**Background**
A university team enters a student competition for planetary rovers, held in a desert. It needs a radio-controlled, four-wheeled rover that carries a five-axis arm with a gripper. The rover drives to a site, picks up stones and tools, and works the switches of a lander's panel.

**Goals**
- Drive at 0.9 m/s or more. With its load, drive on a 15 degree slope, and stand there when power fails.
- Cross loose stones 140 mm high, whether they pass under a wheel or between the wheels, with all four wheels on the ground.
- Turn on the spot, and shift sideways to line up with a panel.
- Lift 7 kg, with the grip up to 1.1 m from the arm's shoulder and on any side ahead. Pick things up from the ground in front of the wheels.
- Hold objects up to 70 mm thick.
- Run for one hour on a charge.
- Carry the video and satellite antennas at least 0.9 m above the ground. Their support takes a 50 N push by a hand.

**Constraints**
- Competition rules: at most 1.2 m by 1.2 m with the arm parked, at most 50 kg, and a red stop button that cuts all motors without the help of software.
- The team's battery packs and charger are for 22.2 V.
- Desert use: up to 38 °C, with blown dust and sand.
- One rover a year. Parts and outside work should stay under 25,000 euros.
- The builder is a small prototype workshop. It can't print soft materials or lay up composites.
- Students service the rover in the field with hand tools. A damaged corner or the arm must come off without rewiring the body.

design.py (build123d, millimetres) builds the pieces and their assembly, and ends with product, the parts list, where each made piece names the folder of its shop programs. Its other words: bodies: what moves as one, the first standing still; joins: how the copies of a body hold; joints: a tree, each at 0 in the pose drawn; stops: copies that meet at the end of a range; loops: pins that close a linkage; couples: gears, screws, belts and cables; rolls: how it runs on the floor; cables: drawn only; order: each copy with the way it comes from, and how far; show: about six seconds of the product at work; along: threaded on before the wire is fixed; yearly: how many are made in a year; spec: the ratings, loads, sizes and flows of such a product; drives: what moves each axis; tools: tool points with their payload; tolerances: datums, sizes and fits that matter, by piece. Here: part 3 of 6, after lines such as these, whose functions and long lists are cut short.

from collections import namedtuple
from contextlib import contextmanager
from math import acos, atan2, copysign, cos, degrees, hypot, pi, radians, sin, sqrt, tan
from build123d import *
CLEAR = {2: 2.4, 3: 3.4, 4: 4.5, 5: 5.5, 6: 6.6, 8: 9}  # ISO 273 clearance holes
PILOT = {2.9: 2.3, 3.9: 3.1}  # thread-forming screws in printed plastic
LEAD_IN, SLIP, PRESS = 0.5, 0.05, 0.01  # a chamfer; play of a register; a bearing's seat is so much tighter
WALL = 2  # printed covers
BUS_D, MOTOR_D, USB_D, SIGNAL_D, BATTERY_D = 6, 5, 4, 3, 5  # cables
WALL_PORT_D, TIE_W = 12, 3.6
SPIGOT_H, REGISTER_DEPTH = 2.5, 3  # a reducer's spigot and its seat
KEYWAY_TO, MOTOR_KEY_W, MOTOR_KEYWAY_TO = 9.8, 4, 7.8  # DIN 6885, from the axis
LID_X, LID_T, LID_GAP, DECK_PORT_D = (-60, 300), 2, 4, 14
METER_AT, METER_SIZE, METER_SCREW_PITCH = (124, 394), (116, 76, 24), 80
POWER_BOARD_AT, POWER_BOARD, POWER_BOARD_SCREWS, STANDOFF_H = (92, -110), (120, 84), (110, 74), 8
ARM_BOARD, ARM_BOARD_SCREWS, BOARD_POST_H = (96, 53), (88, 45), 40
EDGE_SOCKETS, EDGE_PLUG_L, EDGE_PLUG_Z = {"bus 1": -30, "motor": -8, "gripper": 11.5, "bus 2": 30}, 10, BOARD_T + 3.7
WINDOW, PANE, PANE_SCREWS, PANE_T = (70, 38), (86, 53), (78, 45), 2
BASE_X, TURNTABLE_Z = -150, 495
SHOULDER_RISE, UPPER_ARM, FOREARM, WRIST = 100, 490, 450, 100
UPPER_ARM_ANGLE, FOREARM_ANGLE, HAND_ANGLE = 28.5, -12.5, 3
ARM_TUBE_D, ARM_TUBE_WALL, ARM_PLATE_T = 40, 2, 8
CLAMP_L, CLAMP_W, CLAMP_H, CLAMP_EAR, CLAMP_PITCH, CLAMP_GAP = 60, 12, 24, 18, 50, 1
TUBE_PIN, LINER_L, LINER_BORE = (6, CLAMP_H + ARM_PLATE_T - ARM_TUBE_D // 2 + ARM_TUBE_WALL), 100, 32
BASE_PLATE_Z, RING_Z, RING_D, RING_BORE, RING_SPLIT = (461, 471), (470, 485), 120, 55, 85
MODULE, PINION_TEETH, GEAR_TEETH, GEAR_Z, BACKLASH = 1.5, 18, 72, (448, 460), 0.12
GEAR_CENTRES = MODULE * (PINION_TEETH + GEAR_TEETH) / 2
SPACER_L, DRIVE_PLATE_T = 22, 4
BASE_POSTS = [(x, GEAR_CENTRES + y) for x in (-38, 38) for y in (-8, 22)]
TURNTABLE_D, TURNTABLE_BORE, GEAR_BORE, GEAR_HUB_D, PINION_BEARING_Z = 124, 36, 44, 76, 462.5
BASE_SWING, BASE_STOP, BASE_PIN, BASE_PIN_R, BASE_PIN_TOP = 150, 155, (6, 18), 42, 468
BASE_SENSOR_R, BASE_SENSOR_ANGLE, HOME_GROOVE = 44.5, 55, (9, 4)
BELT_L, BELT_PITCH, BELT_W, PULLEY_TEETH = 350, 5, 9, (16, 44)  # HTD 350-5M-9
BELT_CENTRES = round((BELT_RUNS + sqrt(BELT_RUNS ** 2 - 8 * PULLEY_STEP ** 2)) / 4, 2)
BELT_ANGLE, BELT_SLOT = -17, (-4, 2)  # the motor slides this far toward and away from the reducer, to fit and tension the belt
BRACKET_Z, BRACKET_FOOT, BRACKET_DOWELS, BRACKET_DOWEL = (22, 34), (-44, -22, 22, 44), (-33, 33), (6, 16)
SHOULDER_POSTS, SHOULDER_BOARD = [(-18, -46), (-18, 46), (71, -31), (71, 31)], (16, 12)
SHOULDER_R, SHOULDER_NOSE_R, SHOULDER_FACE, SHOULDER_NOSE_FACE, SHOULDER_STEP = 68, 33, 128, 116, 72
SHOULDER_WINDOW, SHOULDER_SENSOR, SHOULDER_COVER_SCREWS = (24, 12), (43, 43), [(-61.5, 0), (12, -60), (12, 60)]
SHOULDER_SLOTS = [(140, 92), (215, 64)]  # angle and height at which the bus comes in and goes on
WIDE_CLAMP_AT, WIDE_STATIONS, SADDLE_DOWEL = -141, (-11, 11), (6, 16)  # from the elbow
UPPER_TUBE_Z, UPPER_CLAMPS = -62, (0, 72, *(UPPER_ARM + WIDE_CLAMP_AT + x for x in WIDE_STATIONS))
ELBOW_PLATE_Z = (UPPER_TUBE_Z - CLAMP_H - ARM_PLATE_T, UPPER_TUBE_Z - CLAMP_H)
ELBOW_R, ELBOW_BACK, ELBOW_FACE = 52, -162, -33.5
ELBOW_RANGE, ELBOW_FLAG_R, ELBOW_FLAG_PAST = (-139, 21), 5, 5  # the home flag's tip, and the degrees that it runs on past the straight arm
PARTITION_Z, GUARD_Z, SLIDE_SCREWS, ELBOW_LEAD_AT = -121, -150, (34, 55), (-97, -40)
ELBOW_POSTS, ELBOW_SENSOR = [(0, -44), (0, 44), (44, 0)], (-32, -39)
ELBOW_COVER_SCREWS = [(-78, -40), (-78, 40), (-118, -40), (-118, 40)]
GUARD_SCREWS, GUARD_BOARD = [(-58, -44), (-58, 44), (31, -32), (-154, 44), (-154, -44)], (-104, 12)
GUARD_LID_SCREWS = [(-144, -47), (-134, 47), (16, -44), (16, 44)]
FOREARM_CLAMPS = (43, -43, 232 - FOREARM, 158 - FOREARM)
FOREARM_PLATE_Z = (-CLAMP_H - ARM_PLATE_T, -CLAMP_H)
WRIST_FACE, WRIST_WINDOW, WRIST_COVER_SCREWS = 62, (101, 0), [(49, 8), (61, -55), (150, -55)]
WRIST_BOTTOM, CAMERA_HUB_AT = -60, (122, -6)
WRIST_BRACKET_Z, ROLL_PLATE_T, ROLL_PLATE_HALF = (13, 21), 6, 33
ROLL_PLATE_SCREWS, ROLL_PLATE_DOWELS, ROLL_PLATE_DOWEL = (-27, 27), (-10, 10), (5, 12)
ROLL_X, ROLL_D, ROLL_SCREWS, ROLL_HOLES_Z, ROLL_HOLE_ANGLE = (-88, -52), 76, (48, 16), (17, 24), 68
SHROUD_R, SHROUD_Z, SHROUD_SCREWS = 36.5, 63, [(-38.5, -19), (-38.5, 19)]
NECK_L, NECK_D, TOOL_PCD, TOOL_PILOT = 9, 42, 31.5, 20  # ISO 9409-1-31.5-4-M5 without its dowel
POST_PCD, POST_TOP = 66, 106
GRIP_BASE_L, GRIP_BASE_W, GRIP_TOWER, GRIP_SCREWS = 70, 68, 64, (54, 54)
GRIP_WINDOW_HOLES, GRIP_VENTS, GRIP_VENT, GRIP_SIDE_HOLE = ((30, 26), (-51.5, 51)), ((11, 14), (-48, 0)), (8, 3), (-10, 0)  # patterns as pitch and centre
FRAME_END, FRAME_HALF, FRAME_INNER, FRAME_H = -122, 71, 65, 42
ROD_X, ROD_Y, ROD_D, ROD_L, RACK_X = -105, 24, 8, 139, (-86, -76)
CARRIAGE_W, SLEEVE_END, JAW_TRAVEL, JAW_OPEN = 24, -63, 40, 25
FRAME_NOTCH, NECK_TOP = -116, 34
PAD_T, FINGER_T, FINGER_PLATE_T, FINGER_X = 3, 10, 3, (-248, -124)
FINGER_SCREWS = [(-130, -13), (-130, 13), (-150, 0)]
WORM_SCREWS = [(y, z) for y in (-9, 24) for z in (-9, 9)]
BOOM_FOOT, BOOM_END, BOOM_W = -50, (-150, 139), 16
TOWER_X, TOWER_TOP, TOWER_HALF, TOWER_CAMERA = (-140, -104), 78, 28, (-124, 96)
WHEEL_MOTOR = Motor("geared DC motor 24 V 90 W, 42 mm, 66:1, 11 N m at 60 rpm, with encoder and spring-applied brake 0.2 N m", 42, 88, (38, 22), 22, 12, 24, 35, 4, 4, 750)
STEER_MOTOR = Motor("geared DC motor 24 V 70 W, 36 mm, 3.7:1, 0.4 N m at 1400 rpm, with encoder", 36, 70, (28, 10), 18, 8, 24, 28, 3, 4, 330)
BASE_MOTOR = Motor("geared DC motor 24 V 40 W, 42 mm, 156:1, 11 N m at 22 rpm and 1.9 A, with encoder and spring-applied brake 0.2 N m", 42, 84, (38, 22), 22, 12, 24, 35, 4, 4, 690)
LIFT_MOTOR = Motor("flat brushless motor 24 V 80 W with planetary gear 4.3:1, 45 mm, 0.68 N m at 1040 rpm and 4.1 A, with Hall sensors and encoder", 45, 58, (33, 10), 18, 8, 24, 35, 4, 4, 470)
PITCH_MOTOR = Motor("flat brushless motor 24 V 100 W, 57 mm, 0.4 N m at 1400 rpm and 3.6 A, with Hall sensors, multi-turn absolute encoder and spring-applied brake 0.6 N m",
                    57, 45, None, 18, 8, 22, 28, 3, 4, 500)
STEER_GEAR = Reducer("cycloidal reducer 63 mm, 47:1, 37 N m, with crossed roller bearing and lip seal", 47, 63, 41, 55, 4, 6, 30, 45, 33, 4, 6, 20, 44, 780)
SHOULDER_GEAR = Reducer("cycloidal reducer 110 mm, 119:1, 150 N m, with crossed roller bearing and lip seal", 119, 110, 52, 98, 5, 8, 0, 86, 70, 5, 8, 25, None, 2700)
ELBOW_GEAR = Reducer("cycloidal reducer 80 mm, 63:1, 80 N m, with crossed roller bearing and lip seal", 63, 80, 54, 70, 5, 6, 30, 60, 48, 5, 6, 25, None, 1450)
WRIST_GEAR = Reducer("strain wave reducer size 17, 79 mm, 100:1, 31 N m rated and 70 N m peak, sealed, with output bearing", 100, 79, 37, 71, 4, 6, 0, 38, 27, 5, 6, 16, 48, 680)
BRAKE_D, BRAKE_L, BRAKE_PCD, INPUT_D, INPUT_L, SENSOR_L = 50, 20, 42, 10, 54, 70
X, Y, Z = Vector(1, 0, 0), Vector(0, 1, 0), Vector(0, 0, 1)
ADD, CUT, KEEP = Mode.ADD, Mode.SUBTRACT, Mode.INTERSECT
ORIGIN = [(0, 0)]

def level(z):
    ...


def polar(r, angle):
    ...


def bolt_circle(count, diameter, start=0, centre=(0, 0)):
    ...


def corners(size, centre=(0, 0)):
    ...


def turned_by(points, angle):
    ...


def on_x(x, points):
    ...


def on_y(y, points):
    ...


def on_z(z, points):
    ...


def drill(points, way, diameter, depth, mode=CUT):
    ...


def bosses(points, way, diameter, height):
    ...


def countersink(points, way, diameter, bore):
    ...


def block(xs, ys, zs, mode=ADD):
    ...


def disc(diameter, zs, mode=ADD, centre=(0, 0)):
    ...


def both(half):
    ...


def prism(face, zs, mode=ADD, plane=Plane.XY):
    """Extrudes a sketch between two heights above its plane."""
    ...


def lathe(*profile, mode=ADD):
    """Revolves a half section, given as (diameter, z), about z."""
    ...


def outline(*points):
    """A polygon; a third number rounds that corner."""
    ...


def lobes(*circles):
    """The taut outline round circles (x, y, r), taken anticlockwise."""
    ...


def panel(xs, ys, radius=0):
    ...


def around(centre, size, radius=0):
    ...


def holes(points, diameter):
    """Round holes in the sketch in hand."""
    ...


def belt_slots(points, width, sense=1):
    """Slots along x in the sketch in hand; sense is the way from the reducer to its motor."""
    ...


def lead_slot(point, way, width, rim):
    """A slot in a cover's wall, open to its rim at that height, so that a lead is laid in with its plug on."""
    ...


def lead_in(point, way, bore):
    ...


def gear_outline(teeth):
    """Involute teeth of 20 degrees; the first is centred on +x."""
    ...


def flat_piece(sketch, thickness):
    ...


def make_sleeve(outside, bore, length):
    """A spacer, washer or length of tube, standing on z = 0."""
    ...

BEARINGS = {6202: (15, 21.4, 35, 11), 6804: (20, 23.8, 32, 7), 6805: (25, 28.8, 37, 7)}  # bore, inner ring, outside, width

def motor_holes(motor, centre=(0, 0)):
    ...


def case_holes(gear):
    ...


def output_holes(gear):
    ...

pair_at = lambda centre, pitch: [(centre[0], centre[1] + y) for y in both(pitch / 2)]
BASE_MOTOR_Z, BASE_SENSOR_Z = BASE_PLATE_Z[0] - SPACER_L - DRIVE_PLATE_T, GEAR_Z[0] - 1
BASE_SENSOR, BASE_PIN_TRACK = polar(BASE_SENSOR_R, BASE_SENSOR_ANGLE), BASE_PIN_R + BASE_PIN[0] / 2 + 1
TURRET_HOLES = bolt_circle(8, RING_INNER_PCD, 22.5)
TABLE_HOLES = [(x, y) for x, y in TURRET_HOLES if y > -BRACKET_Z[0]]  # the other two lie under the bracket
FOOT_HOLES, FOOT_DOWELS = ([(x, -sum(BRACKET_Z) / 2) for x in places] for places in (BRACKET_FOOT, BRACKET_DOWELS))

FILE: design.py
def make_base_motor_plate():
    with BuildSketch() as plate:
        add(outline((-45, GEAR_CENTRES + 29, 5), (-45, GEAR_CENTRES - 18, 5), (14, 27, 8), (36, 27, 8), (45, GEAR_CENTRES - 18, 5), (45, GEAR_CENTRES + 29, 5)))
        holes([(0, GEAR_CENTRES)], BASE_MOTOR.pilot)
        holes(motor_holes(BASE_MOTOR, (0, GEAR_CENTRES)) + BASE_POSTS, CLEAR[4])
        holes([BASE_SENSOR], 8)
    return flat_piece(plate, DRIVE_PLATE_T)


def make_turret_gear():
    """A groove in its underside passes the home sensor on one half of the range only."""
    width, depth = HOME_GROOVE
    ends = BASE_SENSOR_ANGLE + degrees(width / 2 / BASE_SENSOR_R), BASE_SENSOR_ANGLE + BASE_STOP + 5
    with BuildPart() as gear:
        prism(gear_outline(GEAR_TEETH), GEAR_Z)
        lathe((0, GEAR_Z[1]), (GEAR_HUB_D, GEAR_Z[1]), (GEAR_HUB_D, RING_Z[0]), (RING_BORE - 0.05, RING_Z[0]), (RING_BORE - 0.05, RING_Z[0] + 2.5), (RING_BORE - 1.05, RING_Z[0] + 3), (0, RING_Z[0] + 3))
        disc(GEAR_BORE, (GEAR_Z[0], RING_Z[0] + 3), CUT)
        drill(on_z(GEAR_Z[0], TURRET_HOLES), Z, CLEAR[5], RING_Z[0] - GEAR_Z[0])
        drill([(BASE_PIN_R, 0, BASE_PIN_TOP)], -Z, BASE_PIN[0], BASE_PIN[1])  # the stop pin stands on a shoulder, over a hole for a punch
        drill([(BASE_PIN_R, 0, GEAR_Z[0])], Z, CLEAR[3], GEAR_Z[1] - GEAR_Z[0])
        with BuildSketch(level(GEAR_Z[0])):
            SlotArc(Edge.make_three_point_arc(*(polar(BASE_SENSOR_R, angle) for angle in (ends[0], sum(ends) / 2, ends[1]))), width)
        extrude(amount=depth, mode=CUT)
    return gear.part


def make_gear_guard():
    """A cup round both gears, shut in between the base plate and the motor's plate; the cables rise through its collar."""
    floor, rim = BASE_PLATE_Z[0] - SPACER_L, BASE_PLATE_Z[0] - 0.3
    plan = lambda w: lobes((0, 0, 60 - w), (0, GEAR_CENTRES, 26 - w))
    with BuildPart() as guard:
        prism(plan(0), (floor, rim))
        prism(plan(2), (floor + 2, rim), CUT)
        bosses(on_z(floor, BASE_POSTS[::2]), Z, 13, rim - floor)
        disc(34, (floor, RING_Z[1] - 4))
        disc(30, (floor, RING_Z[1]), CUT)
        disc(44, (floor, floor + 2), CUT, (0, GEAR_CENTRES))
        drill(on_z(floor, [BASE_SENSOR]), Z, 10, 2)
        drill(on_z(floor, BASE_POSTS[::2]), Z, 8.6, rim - floor)
    return guard.part


def make_gripper_pinion():
    """Teeth from z = 0 up, and a hub below, whose set screw points to the shaft's flat."""
    width = RACK_X[1] - RACK_X[0]
    with BuildPart() as pinion:
        prism(gear_outline(PINION_TEETH), (0, width))
        disc(22, (-7, 0))
        disc(8, (-7, width), CUT)
        drill([(0, 0, -3.5)], X, 4, 11)
    return pinion.part


def make_base_pinion():
    """Teeth from z = 0 up, and above them the journal, which alone holds it. The motor's keyed shaft slides into the hub, which ends 1 short of the motor's pilot."""
    (d, shoulder, _, ring), width, foot = BEARINGS[6804], GEAR_Z[1] - GEAR_Z[0], BASE_MOTOR_Z + 3 - GEAR_Z[0]
    top = PINION_BEARING_Z + ring - GEAR_Z[0]
    with BuildPart() as pinion:
        prism(gear_outline(PINION_TEETH), (0, width))
        disc(BASE_MOTOR.pilot - 1, (foot, 0))
        lathe((0, width), (shoulder - 1, width), (shoulder - 1, top - ring), (d + PRESS, top - ring), (d + PRESS, top - LEAD_IN), (d - 1, top), (0, top))
        disc(BASE_MOTOR.shaft, (foot, top), CUT)
        lead_in((0, 0, foot), Z, BASE_MOTOR.shaft)
        block((0, MOTOR_KEYWAY_TO), both(MOTOR_KEY_W / 2), (foot, top), CUT)
    return pinion.part


def make_turntable():
    foot = RING_Z[1]
    with BuildPart() as table:
        lathe((TURNTABLE_BORE, foot - 3), (RING_BORE - 1.05, foot - 3), (RING_BORE - 0.05, foot - 2.5), (RING_BORE - 0.05, foot), (82, foot), (82, foot + 1), (TURNTABLE_D, foot + 1),
              (TURNTABLE_D, TURNTABLE_Z - 1), (TURNTABLE_D - 2, TURNTABLE_Z), (TURNTABLE_BORE + 2, TURNTABLE_Z), (TURNTABLE_BORE, TURNTABLE_Z - 1))
        drill(on_z(foot, TABLE_HOLES + FOOT_HOLES), Z, CLEAR[5], 10)
        drill(on_z(foot, FOOT_DOWELS), Z, BRACKET_DOWEL[0], 10)
        drill(on_z(foot, FOOT_HOLES), Z, 9.5, 6)
    return table.part


# ---------------------------------------------------------------- shoulder: x runs along the belt

SHOULDER_PORT, SHOULDER_INWARD = (*polar(SHOULDER_R, SHOULDER_SLOTS[0][0]), SHOULDER_SLOTS[0][1]), Vector(polar(-1, SHOULDER_SLOTS[0][0]))


def teardrop(inset):
    return lobes((0, 0, SHOULDER_R - inset), (BELT_CENTRES, 0, SHOULDER_NOSE_R - inset))


def make_shoulder_bracket():
    """Upright, with its foot on the turntable."""
    thickness, post = BRACKET_Z[1] - BRACKET_Z[0], turned_by(SHOULDER_POSTS, BELT_ANGLE)
    with BuildPart() as bracket:
        with BuildSketch():
            add(lobes((0, 0, SHOULDER_R - 1), (*polar(BELT_CENTRES, BELT_ANGLE), SHOULDER_NOSE_R - 1)))
            add(outline((-52, -SHOULDER_RISE), (52, -SHOULDER_RISE), (52, -30), (-52, -30)))
            holes(ORIGIN, SHOULDER_GEAR.pilot)
            holes(turned_by(case_holes(SHOULDER_GEAR), BELT_ANGLE), CLEAR[5])
            holes(post, 4)
            holes(turned_by([SHOULDER_SENSOR], BELT_ANGLE), 8)
            holes(turned_by(SHOULDER_COVER_SCREWS, BELT_ANGLE), CLEAR[3])
            holes(turned_by(motor_holes(LIFT_MOTOR, (BELT_CENTRES + sum(BELT_SLOT) / 2, 0)), BELT_ANGLE), 12)  # a key reaches the motor's screws here
            holes([(0, -78)], 20)
        extrude(amount=thickness)
        drill([(x, -SHOULDER_RISE, thickness / 2) for x in BRACKET_FOOT], Y, 5, 15)
        drill([(x, -SHOULDER_RISE, thickness / 2) for x in BRACKET_DOWELS], Y, BRACKET_DOWEL[0], 10)
        lead_in((0, 0, 0), Z, SHOULDER_GEAR.pilot)
    return bracket.part


def make_shoulder_drive_plate():
    posts = corners(ARM_BOARD_SCREWS, SHOULDER_BOARD)
    with BuildSketch() as plate:
        add(lobes((*SHOULDER_POSTS[0], 6), (*SHOULDER_POSTS[2], 6), (BELT_CENTRES + BELT_SLOT[1], 0, 24), (*SHOULDER_POSTS[3], 6), (*posts[3], 6), (*SHOULDER_POSTS[1], 6), (*posts[1], 5), (*posts[0], 5)))
        holes(ORIGIN, INPUT_D + 4)
        holes(bolt_circle(3, BRAKE_PCD) + posts, 3)
        belt_slots([(BELT_CENTRES, 0)], LIFT_MOTOR.pilot + 0.2)
        belt_slots(motor_holes(LIFT_MOTOR, (BELT_CENTRES, 0)), CLEAR[4])
        holes(SHOULDER_POSTS, CLEAR[4])
        add(around((41, 0), (24, 52), 8), mode=CUT)
    return flat_piece(plate, DRIVE_PLATE_T)


def board_window(centre, face):
    posts = corners(PANE_SCREWS, centre)
    bosses(on_z(face, posts), -Z, 7, 8)
    prism(around(centre, WINDOW, 2), (face - WALL, face), CUT)
    drill(on_z(face, posts), -Z, PILOT[2.9], 8)


def make_shoulder_cover():
    back = BRACKET_Z[1]
    with BuildPart() as room:
        prism(teardrop(WALL), (back, SHOULDER_FACE - WALL))
        block((SHOULDER_STEP - WALL, 150), both(70), (SHOULDER_NOSE_FACE - WALL, SHOULDER_FACE), CUT)
    with BuildPart() as cover:
        prism(teardrop(0), (back, SHOULDER_FACE))
        fillet(cover.faces().sort_by(Axis.Z)[-1].edges(), 3)
        block((SHOULDER_STEP, 150), both(70), (SHOULDER_NOSE_FACE, SHOULDER_FACE), CUT)
        add(room.part, mode=CUT)
        for x, y in SHOULDER_COVER_SCREWS:
            prism(lobes((x, y, 3.5), (x * 1.045, y * 1.045, 3.2)), (back, back + 12))
        drill(on_z(back, SHOULDER_COVER_SCREWS), Z, PILOT[2.9], 12)
        with BuildSketch(level(SHOULDER_NOSE_FACE)):
            with Locations((BELT_CENTRES, 0)):
                SlotCenterToCenter(2 * BELT_SLOT[1], LIFT_MOTOR.d + 1)
        extrude(amount=-2 * WALL, mode=CUT)
        board_window(SHOULDER_WINDOW, SHOULDER_FACE)
        for (angle, z), width in zip(SHOULDER_SLOTS, (BUS_D + 0.5, 9)):
            lead_slot((*polar(SHOULDER_R, angle), z), Vector(polar(1, angle)), width, back)
        drill([SHOULDER_PORT], SHOULDER_INWARD, WALL_PORT_D, 2 * WALL)
    return cover.part


# ---------------------------------------------------------------- upper arm and elbow

def clamp_holes(*stations):
    return [(x, y) for x in stations for y in both(CLAMP_PITCH / 2)]


def make_tube_clamp(cap, stations=(0,)):
    """Half a clamp round a tube along z, with two screws at each station; its back is at y = CLAMP_H. The saddle is tapped through and takes the tube's pin; the cap has lower ears, for the heads.
    The wide saddle alone carries the elbow's 91 N m, so it has a dowel in each ear: 1.8 kN and 65 MPa of shear on each."""
    half = [(CLAMP_L / 2, CLAMP_GAP / 2), *([(CLAMP_L / 2, CLAMP_EAR), (18, CLAMP_EAR, 6.2), (12, CLAMP_H, 3)] if cap else [(CLAMP_L / 2, CLAMP_H, 1)])]
    with BuildPart() as clamp:
        with BuildSketch():
            add(outline(*half, *((-x, *rest) for x, *rest in half[::-1])))
            holes(ORIGIN, ARM_TUBE_D)
        extrude(amount=max(stations) + CLAMP_W / 2, both=True)
        drill([(x, 0, z) for z, x in clamp_holes(*stations)], Y, CLEAR[5] if cap else 5, CLAMP_H)
        if not cap:
            drill([(0, 0, 0)], Y, TUBE_PIN[0], CLAMP_H)
        if not cap and stations == WIDE_STATIONS:
            drill([(x, CLAMP_H, z) for z, x in clamp_holes(0)], -Y, SADDLE_DOWEL[0], SADDLE_DOWEL[1] - ARM_PLATE_T + 2)
    return clamp.part


def make_tube_liner():
    """Bonded into each end of both carbon tubes, it keeps them round under the clamps."""
    return make_sleeve(ARM_TUBE_D - 2 * ARM_TUBE_WALL - 0.2, LINER_BORE, LINER_L)


def clamp_plate(sketch, gear, stations, pin, heads_on_top):
    """A link plate with countersunk holes for the screws of its saddles. A pin at one of them sets the tube's length and twist."""
    with BuildPart() as plate:
        extrude(sketch.sketch, amount=ARM_PLATE_T, dir=Z)
        disc(gear.pilot, (0, ARM_PLATE_T), CUT)
        lead_in((0, 0, ARM_PLATE_T), -Z, gear.pilot)
        disc(TUBE_PIN[0], (0, ARM_PLATE_T), CUT, (pin, 0))
        drill(on_z(0, clamp_holes(*stations)), Z, CLEAR[5], ARM_PLATE_T)
        countersink(on_z(ARM_PLATE_T * heads_on_top, clamp_holes(*stations)), -Z if heads_on_top else Z, 11.3, CLEAR[5])
    return plate.part


def make_upper_arm_plate():
    end = UPPER_CLAMPS[1] + 2
    with BuildSketch() as plate:
        add(lobes((0, 0, 45), (end, -27, 8), (end, 27, 8)))
        holes(output_holes(SHOULDER_GEAR), CLEAR[5])
    return clamp_plate(plate, SHOULDER_GEAR, UPPER_CLAMPS[:2], UPPER_CLAMPS[1], heads_on_top=True)


def elbow_plan(inset):
    return lobes((0, 0, ELBOW_R - inset), (ELBOW_BACK + 6, ELBOW_R - 6, 6 - inset), (ELBOW_BACK + 6, 6 - ELBOW_R, 6 - inset))


ELBOW_MOTOR = (-BELT_CENTRES, 0)
ELBOW_CLAMPS = [x - UPPER_ARM for x in UPPER_CLAMPS[2:]]


def make_elbow_plate():
    with BuildSketch() as plate:
        add(elbow_plan(0))
        holes(case_holes(ELBOW_GEAR), CLEAR[5])
        belt_slots([ELBOW_MOTOR], LIFT_MOTOR.d + 1, -1)
        holes(ELBOW_POSTS + ELBOW_COVER_SCREWS + GUARD_SCREWS + corners(SLIDE_SCREWS, ELBOW_MOTOR), 4)
        holes([ELBOW_SENSOR], 8)
        holes(clamp_holes(WIDE_CLAMP_AT), SADDLE_DOWEL[0])
        add([around((-54, 0), (16, 60), 6), around(ELBOW_LEAD_AT, (22, 11), 4)], mode=CUT)
    return clamp_plate(plate, ELBOW_GEAR, ELBOW_CLAMPS, WIDE_CLAMP_AT, heads_on_top=False)


def make_motor_slide():
    """Carries the elbow's motor, which reaches through the elbow plate."""
    with BuildPart() as slide:
        with BuildSketch():
            RectangleRounded(SLIDE_SCREWS[0] + 20, SLIDE_SCREWS[1] + 11, 4)
            holes(ORIGIN, LIFT_MOTOR.pilot + 0.2)
            holes(motor_holes(LIFT_MOTOR), CLEAR[4])
            belt_slots(corners(SLIDE_SCREWS), CLEAR[4])
        extrude(amount=DRIVE_PLATE_T)
        countersink(on_z(DRIVE_PLATE_T, motor_holes(LIFT_MOTOR)), -Z, 9, CLEAR[4])
    return slide.part


def make_brake_plate():
    with BuildSketch() as plate:
        add(lobes((*ELBOW_POSTS[0], 5), (*ELBOW_POSTS[2], 5), (*ELBOW_POSTS[1], 5), (0, 0, 26)))
        holes(ORIGIN, INPUT_D + 4)
        holes(bolt_circle(3, BRAKE_PCD), 3)
        holes(ELBOW_POSTS, CLEAR[4])
    return flat_piece(plate, DRIVE_PLATE_T)

def make_elbow_cover():
    foot = ELBOW_PLATE_Z[1]
    plan = lambda w: lobes((*ELBOW_MOTOR, 50 - w), (ELBOW_BACK + 4, 32, 4 - w), (ELBOW_BACK + 4, -32, 4 - w))
    with BuildPart() as cover:
        prism(plan(0), (foot, ELBOW_FACE))
        fillet(cover.faces().sort_by(Axis.Z)[-1].edges(), 3)
        prism(plan(WALL), (foot, ELBOW_FACE - WALL), CUT)
        bosses(on_z(foot, ELBOW_COVER_SCREWS), Z, 10, ELBOW_FACE - 1 - foot)
        drill(on_z(foot, ELBOW_COVER_SCREWS), Z, CLEAR[4], ELBOW_FACE - foot)
        drill(on_z(ELBOW_FACE, ELBOW_COVER_SCREWS), -Z, 8, 2.5)
        disc(LIFT_MOTOR.encoder[0] + 1 + 2 * BELT_SLOT[1], (ELBOW_FACE - WALL, ELBOW_FACE), CUT, ELBOW_MOTOR)
        lead_slot((ELBOW_MOTOR[0], -50, foot + 14), Y, 4, foot)
        prism(around((0, UPPER_TUBE_Z - 20), (ARM_TUBE_D + 1, ARM_TUBE_D + 41), 20.4), (ELBOW_BACK, ELBOW_BACK + 4), CUT, Plane.YZ)
    return cover.part


GUARD_BOARD_Z = PARTITION_Z - WALL - 4
GUARD_PORTS = [(GUARD_BOARD[0] - EDGE_SOCKETS[socket], -ELBOW_R, GUARD_BOARD_Z - EDGE_PLUG_Z) for socket in ("bus 2", "bus 1")]


def make_belt_guard():
    """A partition shuts the belt in; the board and its leads lie on the other side, under a lid."""
    rim, floor, posts = ELBOW_PLATE_Z[0], PARTITION_Z - WALL, corners(ARM_BOARD_SCREWS, GUARD_BOARD)
    with BuildPart() as guard:
        prism(elbow_plan(0), (GUARD_Z, rim))
        prism(elbow_plan(WALL), (GUARD_Z, floor), CUT)
        prism(elbow_plan(WALL), (PARTITION_Z, rim), CUT)
        bosses(on_z(rim, GUARD_SCREWS), -Z, 10, rim - floor)
        drill(on_z(rim, GUARD_SCREWS), -Z, CLEAR[4], rim - floor)
        bosses(on_z(GUARD_BOARD_Z, posts), Z, 7, 10)
        drill(on_z(GUARD_BOARD_Z, posts), Z, PILOT[2.9], 9)
        bosses(on_z(GUARD_Z, GUARD_LID_SCREWS), Z, 7.5, 10)
        drill(on_z(GUARD_Z, GUARD_LID_SCREWS), Z, PILOT[2.9], 10)
        disc(BRAKE_D + 2, (floor, PARTITION_Z), CUT)
        drill(on_z(floor, ELBOW_POSTS), Z, 8, WALL)
        drill(on_z(floor, [ELBOW_SENSOR]), Z, 11, WALL)
        prism(around(ELBOW_LEAD_AT, (22, 14), 4), (floor, PARTITION_Z), CUT)
        prism(around(ELBOW_LEAD_AT, (21.4, 10.4), 3.7), (rim - 4, ELBOW_PLATE_Z[1]))  # lines the plate's opening, so the motor's leads don't chafe
        prism(around((ELBOW_LEAD_AT[0], 5 - ELBOW_R), (14, 8)), (rim - 4, rim))
        prism(around(ELBOW_LEAD_AT, (19, 8), 2.5), (rim - 4, ELBOW_PLATE_Z[1]), CUT)
        drill(GUARD_PORTS, Y, WALL_PORT_D, WALL)
        for port in GUARD_PORTS:
            lead_slot(port, Y, BUS_D + 0.5, GUARD_Z)
    return guard.part


def make_guard_lid():
    with BuildSketch() as lid:
        add(elbow_plan(0))
        holes(GUARD_LID_SCREWS, CLEAR[3])
    return flat_piece(lid, LID_T)


# ---------------------------------------------------------------- forearm and wrist

def make_forearm_plate():
    """Its rear end is the elbow's home flag. A lobe keeps the sensor covered up to the straight arm."""
    end = FOREARM_CLAMPS[0] + 1
    tip = turned_by([ELBOW_SENSOR], UPPER_ARM_ANGLE - FOREARM_ANGLE - ELBOW_RANGE[0] + ELBOW_FLAG_PAST)[0]
    with BuildSketch() as plate:
        add(lobes((0, 0, 46), (end + 3, CLAMP_L / 2, 4), (*tip, ELBOW_FLAG_R)))
        add(around((0, 0), (2 * end + 14, CLAMP_L + 8), 4))
        holes(output_holes(ELBOW_GEAR), CLEAR[5])
    return clamp_plate(plate, ELBOW_GEAR, FOREARM_CLAMPS[:2], FOREARM_CLAMPS[1], heads_on_top=False)


WRIST_CLAMPS = [x + FOREARM for x in FOREARM_CLAMPS[2:]]
WRIST_PORTS = {socket: (WRIST_WINDOW[0] + x, WRIST_BOTTOM, FOREARM_PLATE_Z[1] + BOARD_POST_H + EDGE_PLUG_Z) for socket, x in EDGE_SOCKETS.items()}
WRIST_GRIPS = [WRIST_PORTS["bus 1"], WRIST_PORTS["bus 2"]]


def wrist_cover_plan(w):
    return outline((44 + w, 34 - w, 6 - w), (44 + w, -44, 10), (56 + w / 2, WRIST_BOTTOM + w, 8 - w), (164 - w / 2, WRIST_BOTTOM + w, 8 - w), (182 - w, -28, 10), (182 - w, 22, 8), (168 - w / 2, 34 - w, 10 - w))


def make_wrist_plate():
    """About the pitch axis; it also closes the back of the wrist cover."""
    end = WRIST_CLAMPS[0] + 8
    with BuildSketch() as plate:
        add(lobes((0, 0, 28), (end - 4, -29, 4), (end - 4, 29, 4)))
        add(wrist_cover_plan(0))
        holes(output_holes(WRIST_GEAR), CLEAR[5])
        holes(corners(ARM_BOARD_SCREWS, WRIST_WINDOW), 3)
        holes(WRIST_COVER_SCREWS + pair_at(CAMERA_HUB_AT, 30), CLEAR[3])
        add([around((80, -14), (34, 62), 10), around((195, 0), (48, 36), 10)], mode=CUT)
    return clamp_plate(plate, WRIST_GEAR, WRIST_CLAMPS, WRIST_CLAMPS[0], heads_on_top=False)


def make_wrist_cover():
    back = FOREARM_PLATE_Z[1]
    with BuildPart() as cover:
        prism(wrist_cover_plan(0), (back, WRIST_FACE))
        fillet(cover.faces().sort_by(Axis.Z)[-1].edges(), 3)
        prism(wrist_cover_plan(WALL), (back, WRIST_FACE - WALL), CUT)
        bosses(on_z(back, WRIST_COVER_SCREWS), Z, 7, 12)
        drill(on_z(back, WRIST_COVER_SCREWS), Z, PILOT[2.9], 12)
        board_window(WRIST_WINDOW, WRIST_FACE)
        prism(around((0, -20), (ARM_TUBE_D + 1, ARM_TUBE_D + 41), 20.4), (176, 183), CUT, Plane.YZ)
        drill(WRIST_GRIPS, Y, WALL_PORT_D, WALL)
        for x, y, z in WRIST_PORTS.values():  # the slots also pass the brake's and the cameras' leads
            lead_slot((x, y, z + 6 * ((x, y, z) not in WRIST_GRIPS)), Y, BUS_D + 0.5, back)
        lead_slot((132, 34, -6), Y, WALL_PORT_D, back)
    return cover.part


def make_wrist_bracket():
    """Lies between the pitch motor and its reducer, whose register is on its underside; its front edge carries the roll plate."""
    thick, front, half = WRIST_BRACKET_Z[1] - WRIST_BRACKET_Z[0], ROLL_X[1] + ROLL_PLATE_T, ROLL_PLATE_HALF
    with BuildPart() as bracket:
        with BuildSketch():
            add(lobes((0, 0, WRIST_GEAR.d / 2), (front + 1, half - 1, 1), (front + 1, 1 - half, 1)))
            holes(ORIGIN, PITCH_MOTOR.pilot)
            holes(motor_holes(PITCH_MOTOR), CLEAR[3])
            holes(case_holes(WRIST_GEAR), 4)
            holes(SHROUD_SCREWS, 3)
        extrude(amount=thick)
        disc(WRIST_GEAR.spigot, (0, REGISTER_DEPTH), CUT)
        lead_in((0, 0, 0), Z, WRIST_GEAR.spigot)
        drill([(front, y, thick / 2) for y in ROLL_PLATE_SCREWS], X, 4, 12)
        drill([(front, y, thick / 2) for y in ROLL_PLATE_DOWELS], X, ROLL_PLATE_DOWEL[0], 8)
    return bracket.part


def make_roll_plate():
    """Seen along the hand: x is up and y points to the rover's left; the roll actuator lies on z = 0."""
    edge = sum(WRIST_BRACKET_Z) / 2
    with BuildPart() as plate:
        with BuildSketch():
            add(panel(both(ROLL_PLATE_HALF), (-16, WRIST_BRACKET_Z[1] + 2), 2))
            holes(corners(ROLL_SCREWS) + [(x, edge) for x in ROLL_PLATE_SCREWS], CLEAR[4])
            holes([(x, edge) for x in ROLL_PLATE_DOWELS], ROLL_PLATE_DOWEL[0])
        extrude(amount=ROLL_PLATE_T)
        countersink([(x, edge, 0) for x in ROLL_PLATE_SCREWS], Z, 9, CLEAR[4])
    return plate.part


def make_wrist_shroud():
    seat, front, skirt_r = WRIST_BRACKET_Z[1], ROLL_X[1] + 0.5, WRIST_GEAR.d / 2 + 0.4 + WALL
    plan = lambda w: lobes((0, 0, skirt_r - w), (front + 4 - 3 * w, SHROUD_R - 4, 4 - w), (front + 4 - 3 * w, 4 - SHROUD_R, 4 - w))
    with BuildPart() as shroud:
        prism(plan(0), (-16, seat + 7))
        fillet(shroud.faces().sort_by(Axis.Z)[-1].edges(), 3.9)
        lathe((0, seat), (2 * SHROUD_R, seat), (2 * SHROUD_R, SHROUD_Z - 3), (2 * SHROUD_R - 6, SHROUD_Z), (0, SHROUD_Z))
        prism(plan(WALL) & panel((front + ROLL_PLATE_T, skirt_r), both(skirt_r)), (-16, seat), CUT)
        block((front, front + ROLL_PLATE_T), both(ROLL_PLATE_HALF + 0.5), (-16, seat + 2.5), CUT)  # the skirt's ends thicken inward beside the roll plate
        disc(PITCH_MOTOR.d + 0.8, (seat, SHROUD_Z), CUT)
        drill(on_z(seat, SHROUD_SCREWS), Z, CLEAR[3], 7)
        prism(around((0, seat + 20), (22, 10), 4), (PITCH_MOTOR.d / 4, SHROUD_R), CUT, Plane.XZ)  # passes the motor's plug
    return shroud.part


def make_camera_post():
    """On the roll actuator's face; z points forward, y up."""
    with BuildPart() as post:
        with BuildSketch():
            Circle(ROLL_D / 2)
            add(panel(both(20), (0, POST_TOP), 3))
            holes(ORIGIN, 52)
            holes(bolt_circle(4, POST_PCD, 45), CLEAR[3])
        extrude(amount=3)
        block(both(20), (POST_TOP - 4, POST_TOP), (-24, 1))
        for side in (-1, 1):
            block((side * 9.7, side * 13), (ROLL_D / 2 + 1, POST_TOP - 2), (-20, 1))
        drill([(0, POST_TOP - 16, 3)], -Z, 16, 3)
        drill([(20, POST_TOP - 16, -11)], -X, CLEAR[2], 40)
    return post.part


# ---------------------------------------------------------------- gripper

TOOL_HOLES = bolt_circle(4, TOOL_PCD, 45)
BOOM_SCREWS = [(BOOM_FOOT, z) for z in both(14)]
TOWER_SCREWS = [(TOWER_X[1] - 9, z) for z in both(TOWER_HALF + 5)]
ROD_PLACES = [(ROD_X, y) for y in (-ROD_Y, 0, ROD_Y)]
BUSHINGS = [(0, 1), (ROD_Y, 1), (ROD_Y, SLEEVE_END)]  # y, and z of the lower end


def make_tool_neck():
    """One pilot enters the roll flange, the other the gripper's base."""
    pilot = TOOL_PILOT - 0.05
    with BuildPart() as neck:
        lathe((12, -3), (pilot - 1, -3), (pilot, -2.5), (pilot, 0), (NECK_D, 0), (NECK_D, NECK_L), (pilot, NECK_L), (pilot, NECK_L + 2.5), (pilot - 1, NECK_L + 3), (12, NECK_L + 3))
        drill(on_z(0, TOOL_HOLES), Z, CLEAR[5], NECK_L)
    return neck.part


def make_tool_washer():
    """Spreads the flange screws' load over the printed base."""
    with BuildSketch() as washer:
        Circle(NECK_D / 2 + 1)
        holes(TOOL_HOLES, CLEAR[5])
    return flat_piece(washer, 2)


def make_gripper_base():
    half, front = GRIP_BASE_W / 2, -GRIP_BASE_L
    with BuildPart() as base:
        prism(around((0, 0), (GRIP_BASE_W, GRIP_BASE_W), 12), (front, 0), plane=Plane.YZ)
        chamfer(base.faces().sort_by(Axis.X)[-1].edges(), 3)
        prism(outline((front, 0), (-32, 0), (-32, GRIP_TOWER + 6, 3), (front, GRIP_TOWER + 6)), both(21))
        prism(around((0, 0), (46, 46), 6), (front, -6), CUT, Plane.YZ)
        block((front, -36), (0, GRIP_TOWER - 3), both(17), CUT)
        block((-64, -40), (36, GRIP_TOWER - 4), (0, 21), CUT)  # the motor shows here
        drill(on_z(21, corners(*GRIP_WINDOW_HOLES)), -Z, PILOT[2.9], 3)
        for centre in corners(*GRIP_VENTS):
            prism(around(centre, GRIP_VENT, 1.4), (0, half), CUT)
        drill([(*GRIP_SIDE_HOLE, half)], -Z, 3, half)
        drill(on_x(0, TOOL_HOLES), -X, CLEAR[5], 6)
        drill([(0, 0, 0)], -X, TOOL_PILOT + 0.2, 3.5)
        drill(on_x(front, corners(GRIP_SCREWS)), X, PILOT[3.9], 16)
        drill(on_y(GRIP_TOWER + 6, BOOM_SCREWS), -Y, PILOT[2.9], 9)
        drill([(-36, -half, 0)], Y, 10, 12)
    return base.part


def make_gripper_frame():
    back = -GRIP_BASE_L
    with BuildPart() as frame:
        prism(panel((FRAME_END, back), both(FRAME_H), 3), both(FRAME_HALF))
        block((FRAME_END, back - 4), both(FRAME_H - 6), both(FRAME_INNER), CUT)
        block((FRAME_END, FRAME_NOTCH), both(FRAME_H - 9), both(FRAME_HALF), CUT)  # the carriages' necks pass here
        drill(on_z(FRAME_HALF, ROD_PLACES), -Z, ROD_D + 0.2, ROD_L)
        drill(on_z(-FRAME_HALF, ROD_PLACES), Z, CLEAR[4], 6)
        drill([(back, 0, 0)], -X, 12, 4)
        drill(on_x(back, WORM_SCREWS), -X, CLEAR[3], 4)
        countersink(on_x(back - 4, WORM_SCREWS), X, 6.8, CLEAR[3])
        drill(on_x(back, corners(GRIP_SCREWS)), -X, CLEAR[4], 4)
        drill(on_y(FRAME_H, TOWER_SCREWS), -Y, PILOT[2.9], 6)
    return frame.part


def make_jaw_carriage():
    """As it stands with the jaws shut. A long sleeve on the upper rod takes the grip's moment and backs the rack; the middle rod keeps it from turning."""
    pitch, line, flank = pi * MODULE, MODULE * PINION_TEETH / 2, tan(radians(20))
    root, tip, top, half_boss = line + 1.25 * MODULE, line - MODULE, 1 + CARRIAGE_W, 10.5
    half = lambda y: pitch / 4 - 0.1 + (y - line) * flank
    first, across = -JAW_OPEN - 5 * pitch, (ROD_X - 11, ROD_X + 11)
    teeth = [(y, first + k * pitch + side * half(y)) for k in range(15) for y, side in ((root, -1), (tip, -1), (tip, 1), (root, 1))]
    seat, heel, back = PAD_T + FINGER_T + FINGER_PLATE_T, FINGER_X[1] + 0.5, FRAME_NOTCH - 0.5
    with BuildPart() as neck:  # deep where it is bent most, so that the fingers stay parallel under the grip
        prism(outline((ROD_X, -half_boss), (ROD_X, 32), (-120, 32, 4), (-138, 21, 4), (-158, 8, 4), (-158, -8, 4), (-138, -21, 4), (-124, -21, 3), (-118, -half_boss)), (1, NECK_TOP))
        prism(outline((ROD_X, 1), (ROD_X, top), (back, top), (back, NECK_TOP), (-132, NECK_TOP), (-158, top + 2), (-158, seat), (heel, seat), (heel, 1)), both(40), KEEP, Plane.XZ)
    with BuildPart() as carriage:
        prism(panel(across, (-half_boss, ROD_Y), 4), (1, top))
        prism(panel(across, (ROD_Y - half_boss, ROD_Y + half_boss), 4), (SLEEVE_END, top))
        prism(outline((22, first - 3), (root, first - 3), *teeth, (root, top), (22, top)), RACK_X, plane=Plane.YZ)
        block((ROD_X, RACK_X[0]), (root, 22), (first - 3, top))
        add(neck.part)
        drill([(ROD_X, ROD_Y, top)], -Z, ROD_D + 3, top - SLEEVE_END)
        drill([(ROD_X, y, z) for y, z in BUSHINGS], Z, 15.2, CARRIAGE_W)
        drill(on_z(seat, FINGER_SCREWS), Z, 5, 9)
    return carriage.part


def finger_outline(inset=0, root=FINGER_X[1]):
    top = lambda x: 28 - (FINGER_X[1] - x) * 0.2 - inset
    return outline((root, top(root), 2), (FINGER_X[0] + inset, top(FINGER_X[0]), 5), (FINGER_X[0] + inset, inset - 38, 3), (root, inset - 38, 2))


def make_finger():
    with BuildSketch() as finger:
        add(finger_outline())
        holes(FINGER_SCREWS, CLEAR[4])
    return flat_piece(finger, FINGER_T)


def make_finger_plate():
    rows = [(x, y) for x in range(-238, -160, 11) for y in (-30, -21) if x < -215 or y == -21 or x > -185]
    edge = [(x, 28 - (FINGER_X[1] - x) * 0.2 - 9) for x in range(-238, -140, 11)]
    with BuildSketch() as plate:
        add(finger_outline(1))
        holes(FINGER_SCREWS, CLEAR[4])
        holes(rows + edge + [(x, -12) for x in (-238, -227, -216)] + [(x, -2) for x in (-183, -172)], 3.5)
    return flat_piece(plate, FINGER_PLATE_T)


def make_finger_pad():
    with BuildSketch() as pad:
        add(finger_outline(0, -160))
    return flat_piece(pad, PAD_T)


def make_camera_tower():
    """An open box for the range finder, and two ears for a camera."""
    with BuildPart() as tower:
        prism(panel(TOWER_X, (FRAME_H, TOWER_TOP), 2), both(TOWER_HALF))
        block((TOWER_X[1] - 16, TOWER_X[1] - 2), (FRAME_H, FRAME_H + 4), both(TOWER_HALF + 10))
        block((TOWER_X[0] + 3, TOWER_X[1]), (FRAME_H + 4, TOWER_TOP - 4), both(TOWER_HALF - 3), CUT)
        prism(panel((TOWER_X[0] + 10, TOWER_X[1] - 6), (FRAME_H + 8, TOWER_TOP - 8), 2), both(TOWER_HALF), CUT)
        prism(around((FRAME_H + 18.5, 0), (16, 26), 2), (TOWER_X[0], TOWER_X[0] + 3), CUT, Plane.YZ)
        for side in (-1, 1):
            prism(lobes((*TOWER_CAMERA, 7), (TOWER_CAMERA[0] - 4, TOWER_TOP + 1, 4), (TOWER_CAMERA[0] + 10, TOWER_TOP + 1, 4)), (side * 9.7, side * 13))
        drill([(*TOWER_CAMERA, 13)], -Z, CLEAR[2], 26)
        drill(on_y(FRAME_H, TOWER_SCREWS), Y, CLEAR[3], 4)
        drill(on_x(TOWER_X[0], [(FRAME_H + 18.5, z) for z in both(18)]), X, CLEAR[3], 3)
    return tower.part


BOOM_CAMERA = (BOOM_END[0] - 24, BOOM_END[1] - 8)


def make_camera_boom():
    foot, (end, top) = GRIP_TOWER + 6, BOOM_END
    with BuildPart() as boom:
        prism(outline((BOOM_FOOT + 10, foot), (BOOM_FOOT + 10, top + 11, 76), (end, top + 11), (end, top - 11), (BOOM_FOOT - 8, top - 11, 56), (BOOM_FOOT - 8, foot)), both(BOOM_W / 2))
        block((BOOM_FOOT - 10, BOOM_FOOT + 12), (foot, foot + 4), both(19))
        block((end - 5, end), (top - 13, top + 13), both(13))
        for side in (-1, 1):
            prism(lobes((*BOOM_CAMERA, 5), (end - 3, top - 10, 3), (end - 3, top + 2, 3)), (side * 9.7, side * 13))
        drill([(*BOOM_CAMERA, 13)], -Z, CLEAR[2], 26)
        drill(on_y(foot, BOOM_SCREWS), Y, CLEAR[3], 4)
    return boom.part


# ---------------------------------------------------------------- what each piece is

ALUMINIUM, SHEET, STEEL, NYLON = "aluminium 6061-T6", "aluminium 5052-H32", "steel C45", "PA12"
BRIGHT, BLACK, YELLOW, PAINTED = "aluminium", "#1a1a1a paint", "#c4b078 paint", "#e9e9e6 paint"
WHITE, CREAM = "#f1f1ee plastic", "#eadcb8 plastic"
PIECES = {}


def made(material, finish, *names):
    for name in names:
        PIECES[name] = {"folder": name.lower().replace(" ", "_"), "material": material, "finish": finish}


def bought(name, sold_as, finish=None, grams=None, material=None, threads=(), **more):
    facts = {"bought": sold_as, "finish": finish, "grams": grams, "material": material, "threads": list(threads), **more}
    PIECES[name] = {key: value for key, value in facts.items() if value}
    return name


def tapped(points, way, d, depth, male=False, pitch=None):
    pitch = pitch or {2: 0.4, 3: 0.5, 4: 0.7, 5: 0.8, 6: 1}[d]
    return [{"male": male, "d": d, "pitch": pitch, "from": list(Vector(point)), "to": list(Vector(point) + way * depth)} for point in points]


def cap(d, length):
    return bought(f"Cap screw M{d}x{length}", f"ISO4762 M{d}x{length}", "blackened steel")


def button(d, length):
    return bought(f"Button screw M{d}x{length}", f"ISO7380 M{d}x{length}", "blackened steel")


def sunk(d, length, finish="stainless steel"):
    return bought(f"Countersunk screw M{d}x{length}", f"ISO10642 M{d}x{length}", finish)


def grub(d, length):
    return bought(f"Set screw M{d}x{length}", f"ISO4026 M{d}x{length}", "blackened steel")


def tapping(d, length):
    return bought(f"Tapping screw {d}x{length}", f"TAPPING {d}x{length}", "stainless steel" if d > 3 else "blackened steel")


def nut(d):
    return bought(f"Lock nut M{d}", f"ISO10511 M{d}", "stainless steel")


def washer(d):
    return bought(f"Washer M{d}", f"ISO7089 M{d}", "stainless steel")


def dowel(d, length):
    return bought(f"Dowel {d}x{length}", f"ISO2338 {d}x{length}", "steel")


def stop_pin(d, length):
    """Takes the blow when an axis runs into its stop; it is pressed in with retaining compound."""
    return bought(f"Dowel {d}x{length}", f"hardened dowel pin ISO 8734 A, {d} m6 x {length}", "steel", round(0.00785 * pi * d ** 2 / 4 * length, 1), "steel")


made("rubber", CREAM, "Tyre")
made(NYLON, CREAM, "Wheel centre", "Camera boom")
made(NYLON, WHITE, "Motor can", "Steering skirt", "Steering cover", "Front steering lid", "Rear steering lid", "Battery strap", "Gear guard", "Mast clamp", "Radio box", "Video box", "Top box",
     "Shoulder cover", "Elbow cover", "Belt guard", "Wrist cover", "Wrist shroud", "Camera post", "Gripper base", "Gripper frame", "Jaw carriage", "Finger", "Camera tower")
made(NYLON, "#1535a8 plastic", "Left camera seat", "Right camera seat")
made(ALUMINIUM, BLACK, "Outer rim ring", "Inner rim ring", "Hub disc", "Mast", "Tool neck", "Link", "Splice")
made("aluminium 7075-T6", BLACK, "Leg plate")
made(ALUMINIUM, YELLOW, "Rocker hub")
made(ALUMINIUM, BRIGHT, "Wheel hub", "Bearing block", "Motor plate", "Wheel inner spacer", "Wheel outer spacer", "Leg head", "Steering hub", "Stop ring", "Steering plate", "Tube socket",
     "Pivot cap", "Lever", "Rocker tube", "Pivot axle", "Axle collar", "Pivot inner spacer", "Pivot outer spacer", "Clip spacer", "Bar hub", "Bar housing", "Stop post", "Rod end spacer",
     "Cross member", "Arm beam", "Tray", "Base plate", "Base motor plate", "Turntable", "Shoulder bracket", "Shoulder drive plate", "Upper arm plate",
     "Clamp saddle", "Clamp cap", "Wide saddle", "Wide cap", "Tube liner", "Tool washer", "Mast foot", "Mast cap", "Elbow plate", "Motor slide", "Brake plate",
     "Forearm plate", "Wrist plate", "Wrist bracket", "Roll plate", "Finger plate")
made("aluminium 6063-T6", BRIGHT, "Cross bar")
made("aluminium 7075-T6", BRIGHT, "Turret gear")
made(SHEET, PAINTED, "Front side panel", "Rear side panel", "Hull", "Front deck", "Rear deck")
made(STEEL, "zinc steel", "Wheel axle", "Hub washer", "Socket sleeve", "Gripper pinion")
made("alloy steel 42CrMo4", "zinc steel", "Base pinion")
made("ASA", WHITE, "Deck lid")
made(SHEET, PAINTED, "Radio lid", "Video lid", "Top lid")
made(NYLON, WHITE, "Radio grille", "Video grille", "Top grille")
made("ASA", WHITE, "Guard lid")
made("acrylic", "clear", "Window")
made("rubber NR", "black rubber", "Finger pad")
made("FR4", "#14502c plastic", "Motor board", "Arm board", "Power board")

for ring, grams in (("inner", 15), ("outer", 30)):  # the cross bar's lower bearing faces the ground
    bought(f"Bearing 6202 {ring} ring", "sealed ball bearing 6202-2RS, 15 x 35 x 11", "steel", grams, "steel")
for size in (6804, 6805):
    for ring in ("inner", "outer"):
        bought(f"Bearing {size} {ring} ring", f"BEARING {size}")
for name, motor in (("Wheel motor", WHEEL_MOTOR), ("Steering motor", STEER_MOTOR), ("Base motor", BASE_MOTOR), ("Lift motor", LIFT_MOTOR), ("Pitch motor", PITCH_MOTOR)):
    bought(name, motor.name, "#17171a paint", motor.grams - 2.5 * motor.shaft, "steel", tapped(on_z(0, motor_holes(motor)), -Z, motor.screw, 9))
    bought(f"{name} shaft", motor.name, "steel", 2.5 * motor.shaft, "steel")
for name, gear, share in (("Steering reducer", STEER_GEAR, 0.42), ("Shoulder reducer", SHOULDER_GEAR, 0.42), ("Elbow reducer", ELBOW_GEAR, 0.42), ("Wrist reducer", WRIST_GEAR, 0.2)):
    bought(f"{name} case", gear.name, "steel", round((1 - share) * (gear.grams - 45)), "steel", tapped(on_z(0, case_holes(gear)), Z, gear.screw, 14) if gear is not WRIST_GEAR else ())
    bought(f"{name} output", gear.name, "steel", round(share * (gear.grams - 45)), "steel", tapped(on_z(gear.length, output_holes(gear)), -Z, gear.out_screw, 12))
    bought(f"{name} input", gear.name, "steel", 45, "steel")
for name, teeth, bore, flanges, grams in (("Motor pulley", PULLEY_TEETH[0], LIFT_MOTOR.shaft, "two", 16), ("Input pulley", PULLEY_TEETH[1], INPUT_D, "no", 115)):
    bought(name, f"timing pulley HTD 5M, {teeth} teeth, {bore} mm D bore, {flanges} flanges", BRIGHT, grams, "aluminium", tapped([(bore / 2 + 5, 0, 15)], -X, 4, 6))
bought("Belt", f"timing belt HTD {BELT_L}-5M-{BELT_W}", "black rubber", 12, "rubber")
BRAKE = "spring-applied brake 24 V 6 W, 2.5 N m, 50 mm"
bought("Brake", BRAKE, "blackened steel", 190, "steel")
bought("Brake hub", BRAKE, "steel", 30, "steel")
SLEWING = "crossed roller bearing RU85, 55 x 120 x 15, sealed"
bought("Slewing outer ring", SLEWING, "steel", 600, "steel")
bought("Slewing inner ring", SLEWING, "steel", 380, "steel", tapped(on_z(0, TURRET_HOLES), Z, 5, RING_Z[1] - RING_Z[0]))
ROLL = "pancake actuator 24 V 40 W, 76 mm, planetary 36:1, 6 N m, with multi-turn absolute encoder and CAN driver"
bought("Roll actuator", ROLL, "#9a9a98 paint", 330, "aluminium", tapped(on_z(0, corners(ROLL_SCREWS[::-1])), Z, 4, 9) + tapped(on_z(ROLL_X[1] - ROLL_X[0], bolt_circle(4, POST_PCD, 45)), -Z, 3, 9))
bought("Roll output", ROLL, "steel", 90, "steel", tapped(on_z(WRIST - NECK_L + ROLL_X[1], TOOL_HOLES), -Z, 5, 12))
WORM = "self-locking worm-geared DC motor 24 V 10 W, 3.4 N m at 6 rpm, with encoder"
bought("Gripper motor", WORM, "#17171a paint", 170, "steel", tapped(on_x(0, WORM_SCREWS), X, 3, 8))
bought("Gripper motor shaft", WORM, "steel", 15, "steel")
ROD_END = "rod end M6 male, ISO 12240-4 K"
bought("Rod end", ROD_END, "steel", 17, "steel", tapped([(36, 0, 0)], -X, 6, 24, male=True))
bought("Rod end ball", ROD_END, "steel", 5, "steel")
bought("Key", "parallel key DIN 6885 A 5x5x25", "steel", 5, "steel")
bought("Circlip", "circlip DIN 471 25x1.2", "blackened steel", 2, "spring steel", flexible=True)
bought("Insert", "INSERT M4x8")
bought("Whip insert", "INSERT M6x8")
bought("Sensor nut", "ISO4035 M8x1", "stainless steel")
bought("Rod end nut", "ISO4035 M6", "stainless steel")
bought("Grommet", "rubber grommet for a 14 mm hole in 1 mm sheet", "black rubber", 1, "rubber")
bought("Cord grip", "slit rubber grommet for a 12 mm hole in a 2 mm wall, gripping a 6 mm cable", "black rubber", 1, "rubber")
for name in ("Bus tie", "Lead tie", "Mast tie"):
    bought(name, "cable tie 3.6 x 200", "black plastic", 0.7, "PA6", flexible=True)
bought("Mast plug", "rubber end plug for tube 25 x 1.5", "black rubber", 5, "rubber")
bought("Axle bush", "rubber cable bush for an 18 mm bore", "black rubber", 2, "rubber")
bought("Clinch nut", "CLINCH M4")
bought("Drive spacer", "aluminium spacer 8 x 4.5 x 22", BRIGHT, 2, "aluminium")
bought("Lid spacer", "ABS spacer 10 x 4.5 x 4", "black plastic", 0.3, "ABS")
bought("Standoff", "brass standoff M3 x 8, tapped through", "brass", 1.3, "brass", tapped([(0, 0, 0)], Z, 3, STANDOFF_H))
bought("Board post", f"aluminium hexagon post M3 x {BOARD_POST_H}, male and female", BRIGHT, 2.8, "aluminium", tapped([(0, 0, 0)], -Z, 3, 6, True) + tapped([(0, 0, BOARD_POST_H)], -Z, 3, 8))
bought("Bumper", "rubber buffer 20 x 15, 55 Shore A, with M6 stud", "black rubber", 11, "rubber", tapped([(0, 0, 0)], -Z, 6, 10, True))
bought("Guide rod", f"ground shaft 8 h6 x {ROD_L}, hardened, one end tapped M4", "steel", 54, "steel", tapped([(0, 0, 0)], Z, 4, 12))
bought("Ball bushing", "linear ball bushing LM8UU", "steel", 13, "steel")
# Roll-wrapped carbon tube is sold by the length; the shop has no composites.
bought("Upper arm tube", "carbon fibre tube 40 x 2, cut and drilled", "#1b1c1f plastic", 135, "carbon fibre")
bought("Forearm tube", "carbon fibre tube 40 x 2, cut and drilled", "#1b1c1f plastic", 130, "carbon fibre")
bought("Home sensor", "inductive proximity sensor M8x1, 2 mm on any metal, NPN, 10 to 30 V", "stainless steel", 18, "stainless steel", tapped([(0, 0, 0)], Z, 8, SENSOR_L, True, 1))
bought("Gimbal camera", "gimbal USB camera 5 V 2 W", "black plastic", 110, "ABS", tapped([(0, 0, 0)], Z, 6, 9))
bought("Small camera", "board camera 19 mm, 5 V 1 W", "black plastic", 9, "ABS", tapped([(0, 0, 9.5)], -Z, 2, 5) + tapped([(0, 0, -9.5)], Z, 2, 5))
bought("Battery", "lithium-polymer pack 6S 22.2 V 10 Ah, with balancing protection board, thermistor and XT60 lead", "#2b3b6b plastic", 1300, "ABS")
METER = "battery monitor 8 to 60 V with LCD"
bought("Battery meter", METER, "black plastic", 120, "ABS", tapped([(x, 0, 0) for x in both(METER_SCREW_PITCH / 2)], Z, 4, 8))
bought("Meter screen", METER, "#b9b7c4 plastic", 10, "glass")
bought("Stop button", "latching emergency stop button 22 mm, 2 NC, 24 V 6 A", "#c81e1e plastic", 55, "PA6", tapped([(0, 0, 0)], -Z, 22, 12, True, 1))
bought("Main switch", "battery isolator switch 22 mm, 48 V 100 A", "black plastic", 70, "PA6", tapped([(0, 0, 0)], -Z, 22, 12, True, 1))
bought("Panel nut", "panel nut M22x1", "black plastic", 3, "PA6", tapped([(0, 0, 0)], Z, 22, 5, pitch=1))
bought("Deck whip", "whip antenna 2.4 GHz with bulkhead jack", "black plastic", 15, "ABS", tapped([(0, 0, 0)], -Z, 6, 8, True))
bought("Beaded whip", "whip antenna 5.8 GHz with bulkhead jack", "black plastic", 14, "ABS", tapped([(0, 0, 0)], -Z, 6, 6, True))
bought("Satellite antenna", "helical GNSS antenna 3.3 V", WHITE, 35, "ABS", tapped([(0, 0, 0)], Z, 6, 10))
bought("Radio plug", "sealed network plug with panel socket", "#1c2470 plastic", 20, "PA6", tapped([(0, 0, 0)], -Z, 12, 6, True, 1))
bought("Lead plug", "sealed USB cable coupling", "#1c2470 plastic", 8, "PA6")
bought("Panel socket", "XT60E-F panel socket, 30 A, and its plug", "#e08a1e plastic", 9, "PA6")
bought("Bus plug", "M12 hybrid panel socket, 2 x 16 A and 6 signal pins, and its plug", "black plastic", 22, "PA6", tapped([(0, 0, 0)], -Z, 12, 6, True, 1))
bought("Arm coupling", "M12 hybrid cable coupling, 2 x 16 A and 6 signal pins", "black plastic", 24, "PA6")
bought("Ferrite", "clip-on ferrite for a 4 mm cable", "black plastic", 9, "PA6")
bought("Vent", "pressure vent M12x1", "black plastic", 3, "PA6", tapped([(0, 0, 0)], -Z, 12, 6, True, 1))
bought("Plug nut", "panel nut M12x1", "black plastic", 1, "PA6", tapped([(0, 0, 0)], Z, 12, 3, pitch=1))
for name, sold_as, finish, grams in (
        ("Computer", "flange-mounted embedded computer 12 V 25 W with heat sink, CAN, USB and Ethernet", "#3a3d42 paint", 620),
        ("Contactor", "DC changeover contactor 100 A, coil 24 V 3 W with diode", "black plastic", 210),
        ("Converter", "DC converter 18 to 36 V in, 12 V 8 A out", BRIGHT, 160),
        ("Inertial sensor", "nine-axis inertial sensor, USB 5 V", "#d2691e plastic", 20),
        ("Main fuse", "bolt-down fuse 60 A 32 V in its holder", "black plastic", 35),
        ("Brake resistor", "aluminium-housed resistor 0.33 ohm 50 W", YELLOW, 35),
        ("Battery junction", "battery junction with two XT60 inlets, each fused at 40 A, and a charging tap fused at 15 A", "black plastic", 70)):
    bought(name, sold_as, finish, grams, "aluminium")
UNIT_SIZES = {"Range finder": (44, 22, 14), "Radio module": (36, 44, 18), "Camera hub": (30, 44, 12)}
for name, sold_as, finish, grams, screws, thread in (
        ("Range finder", "laser range finder 5 V 0.5 W", "#b8bcc0 plastic", 14, [(-18, 0), (18, 0)], 3),
        ("Camera hub", "four-port USB hub 5 V", "black plastic", 18, pair_at((0, 0), 30), 3),
        ("Radio module", "radio module 12 V 5 W (data link, video link or GNSS receiver)", BRIGHT, 45, pair_at((0, 0), 30), 3)):
    bought(name, sold_as, finish, grams, "aluminium", tapped(on_z(0, screws), Z, thread, 8))


# ---------------------------------------------------------------- where each copy goes, in the order of assembly

PLACES, BODIES, JOINS, JOINTS, COUPLES, LOOPS, STOPS, DRIVES, CABLES, WHEELS = {}, {"chassis": []}, [], [], [], [], [], [], [], []
ORDER, BOARDS = [], {}
OPEN_STEPS = [ORDER]
HERE, OVER, SIDE_ON, FORWARD = Location(), Rot(180, 0, 0), Rot(90, 0, 0), Rot(0, -90, 0)


def up(z, at=(0, 0)):
    return Pos(*at, z)
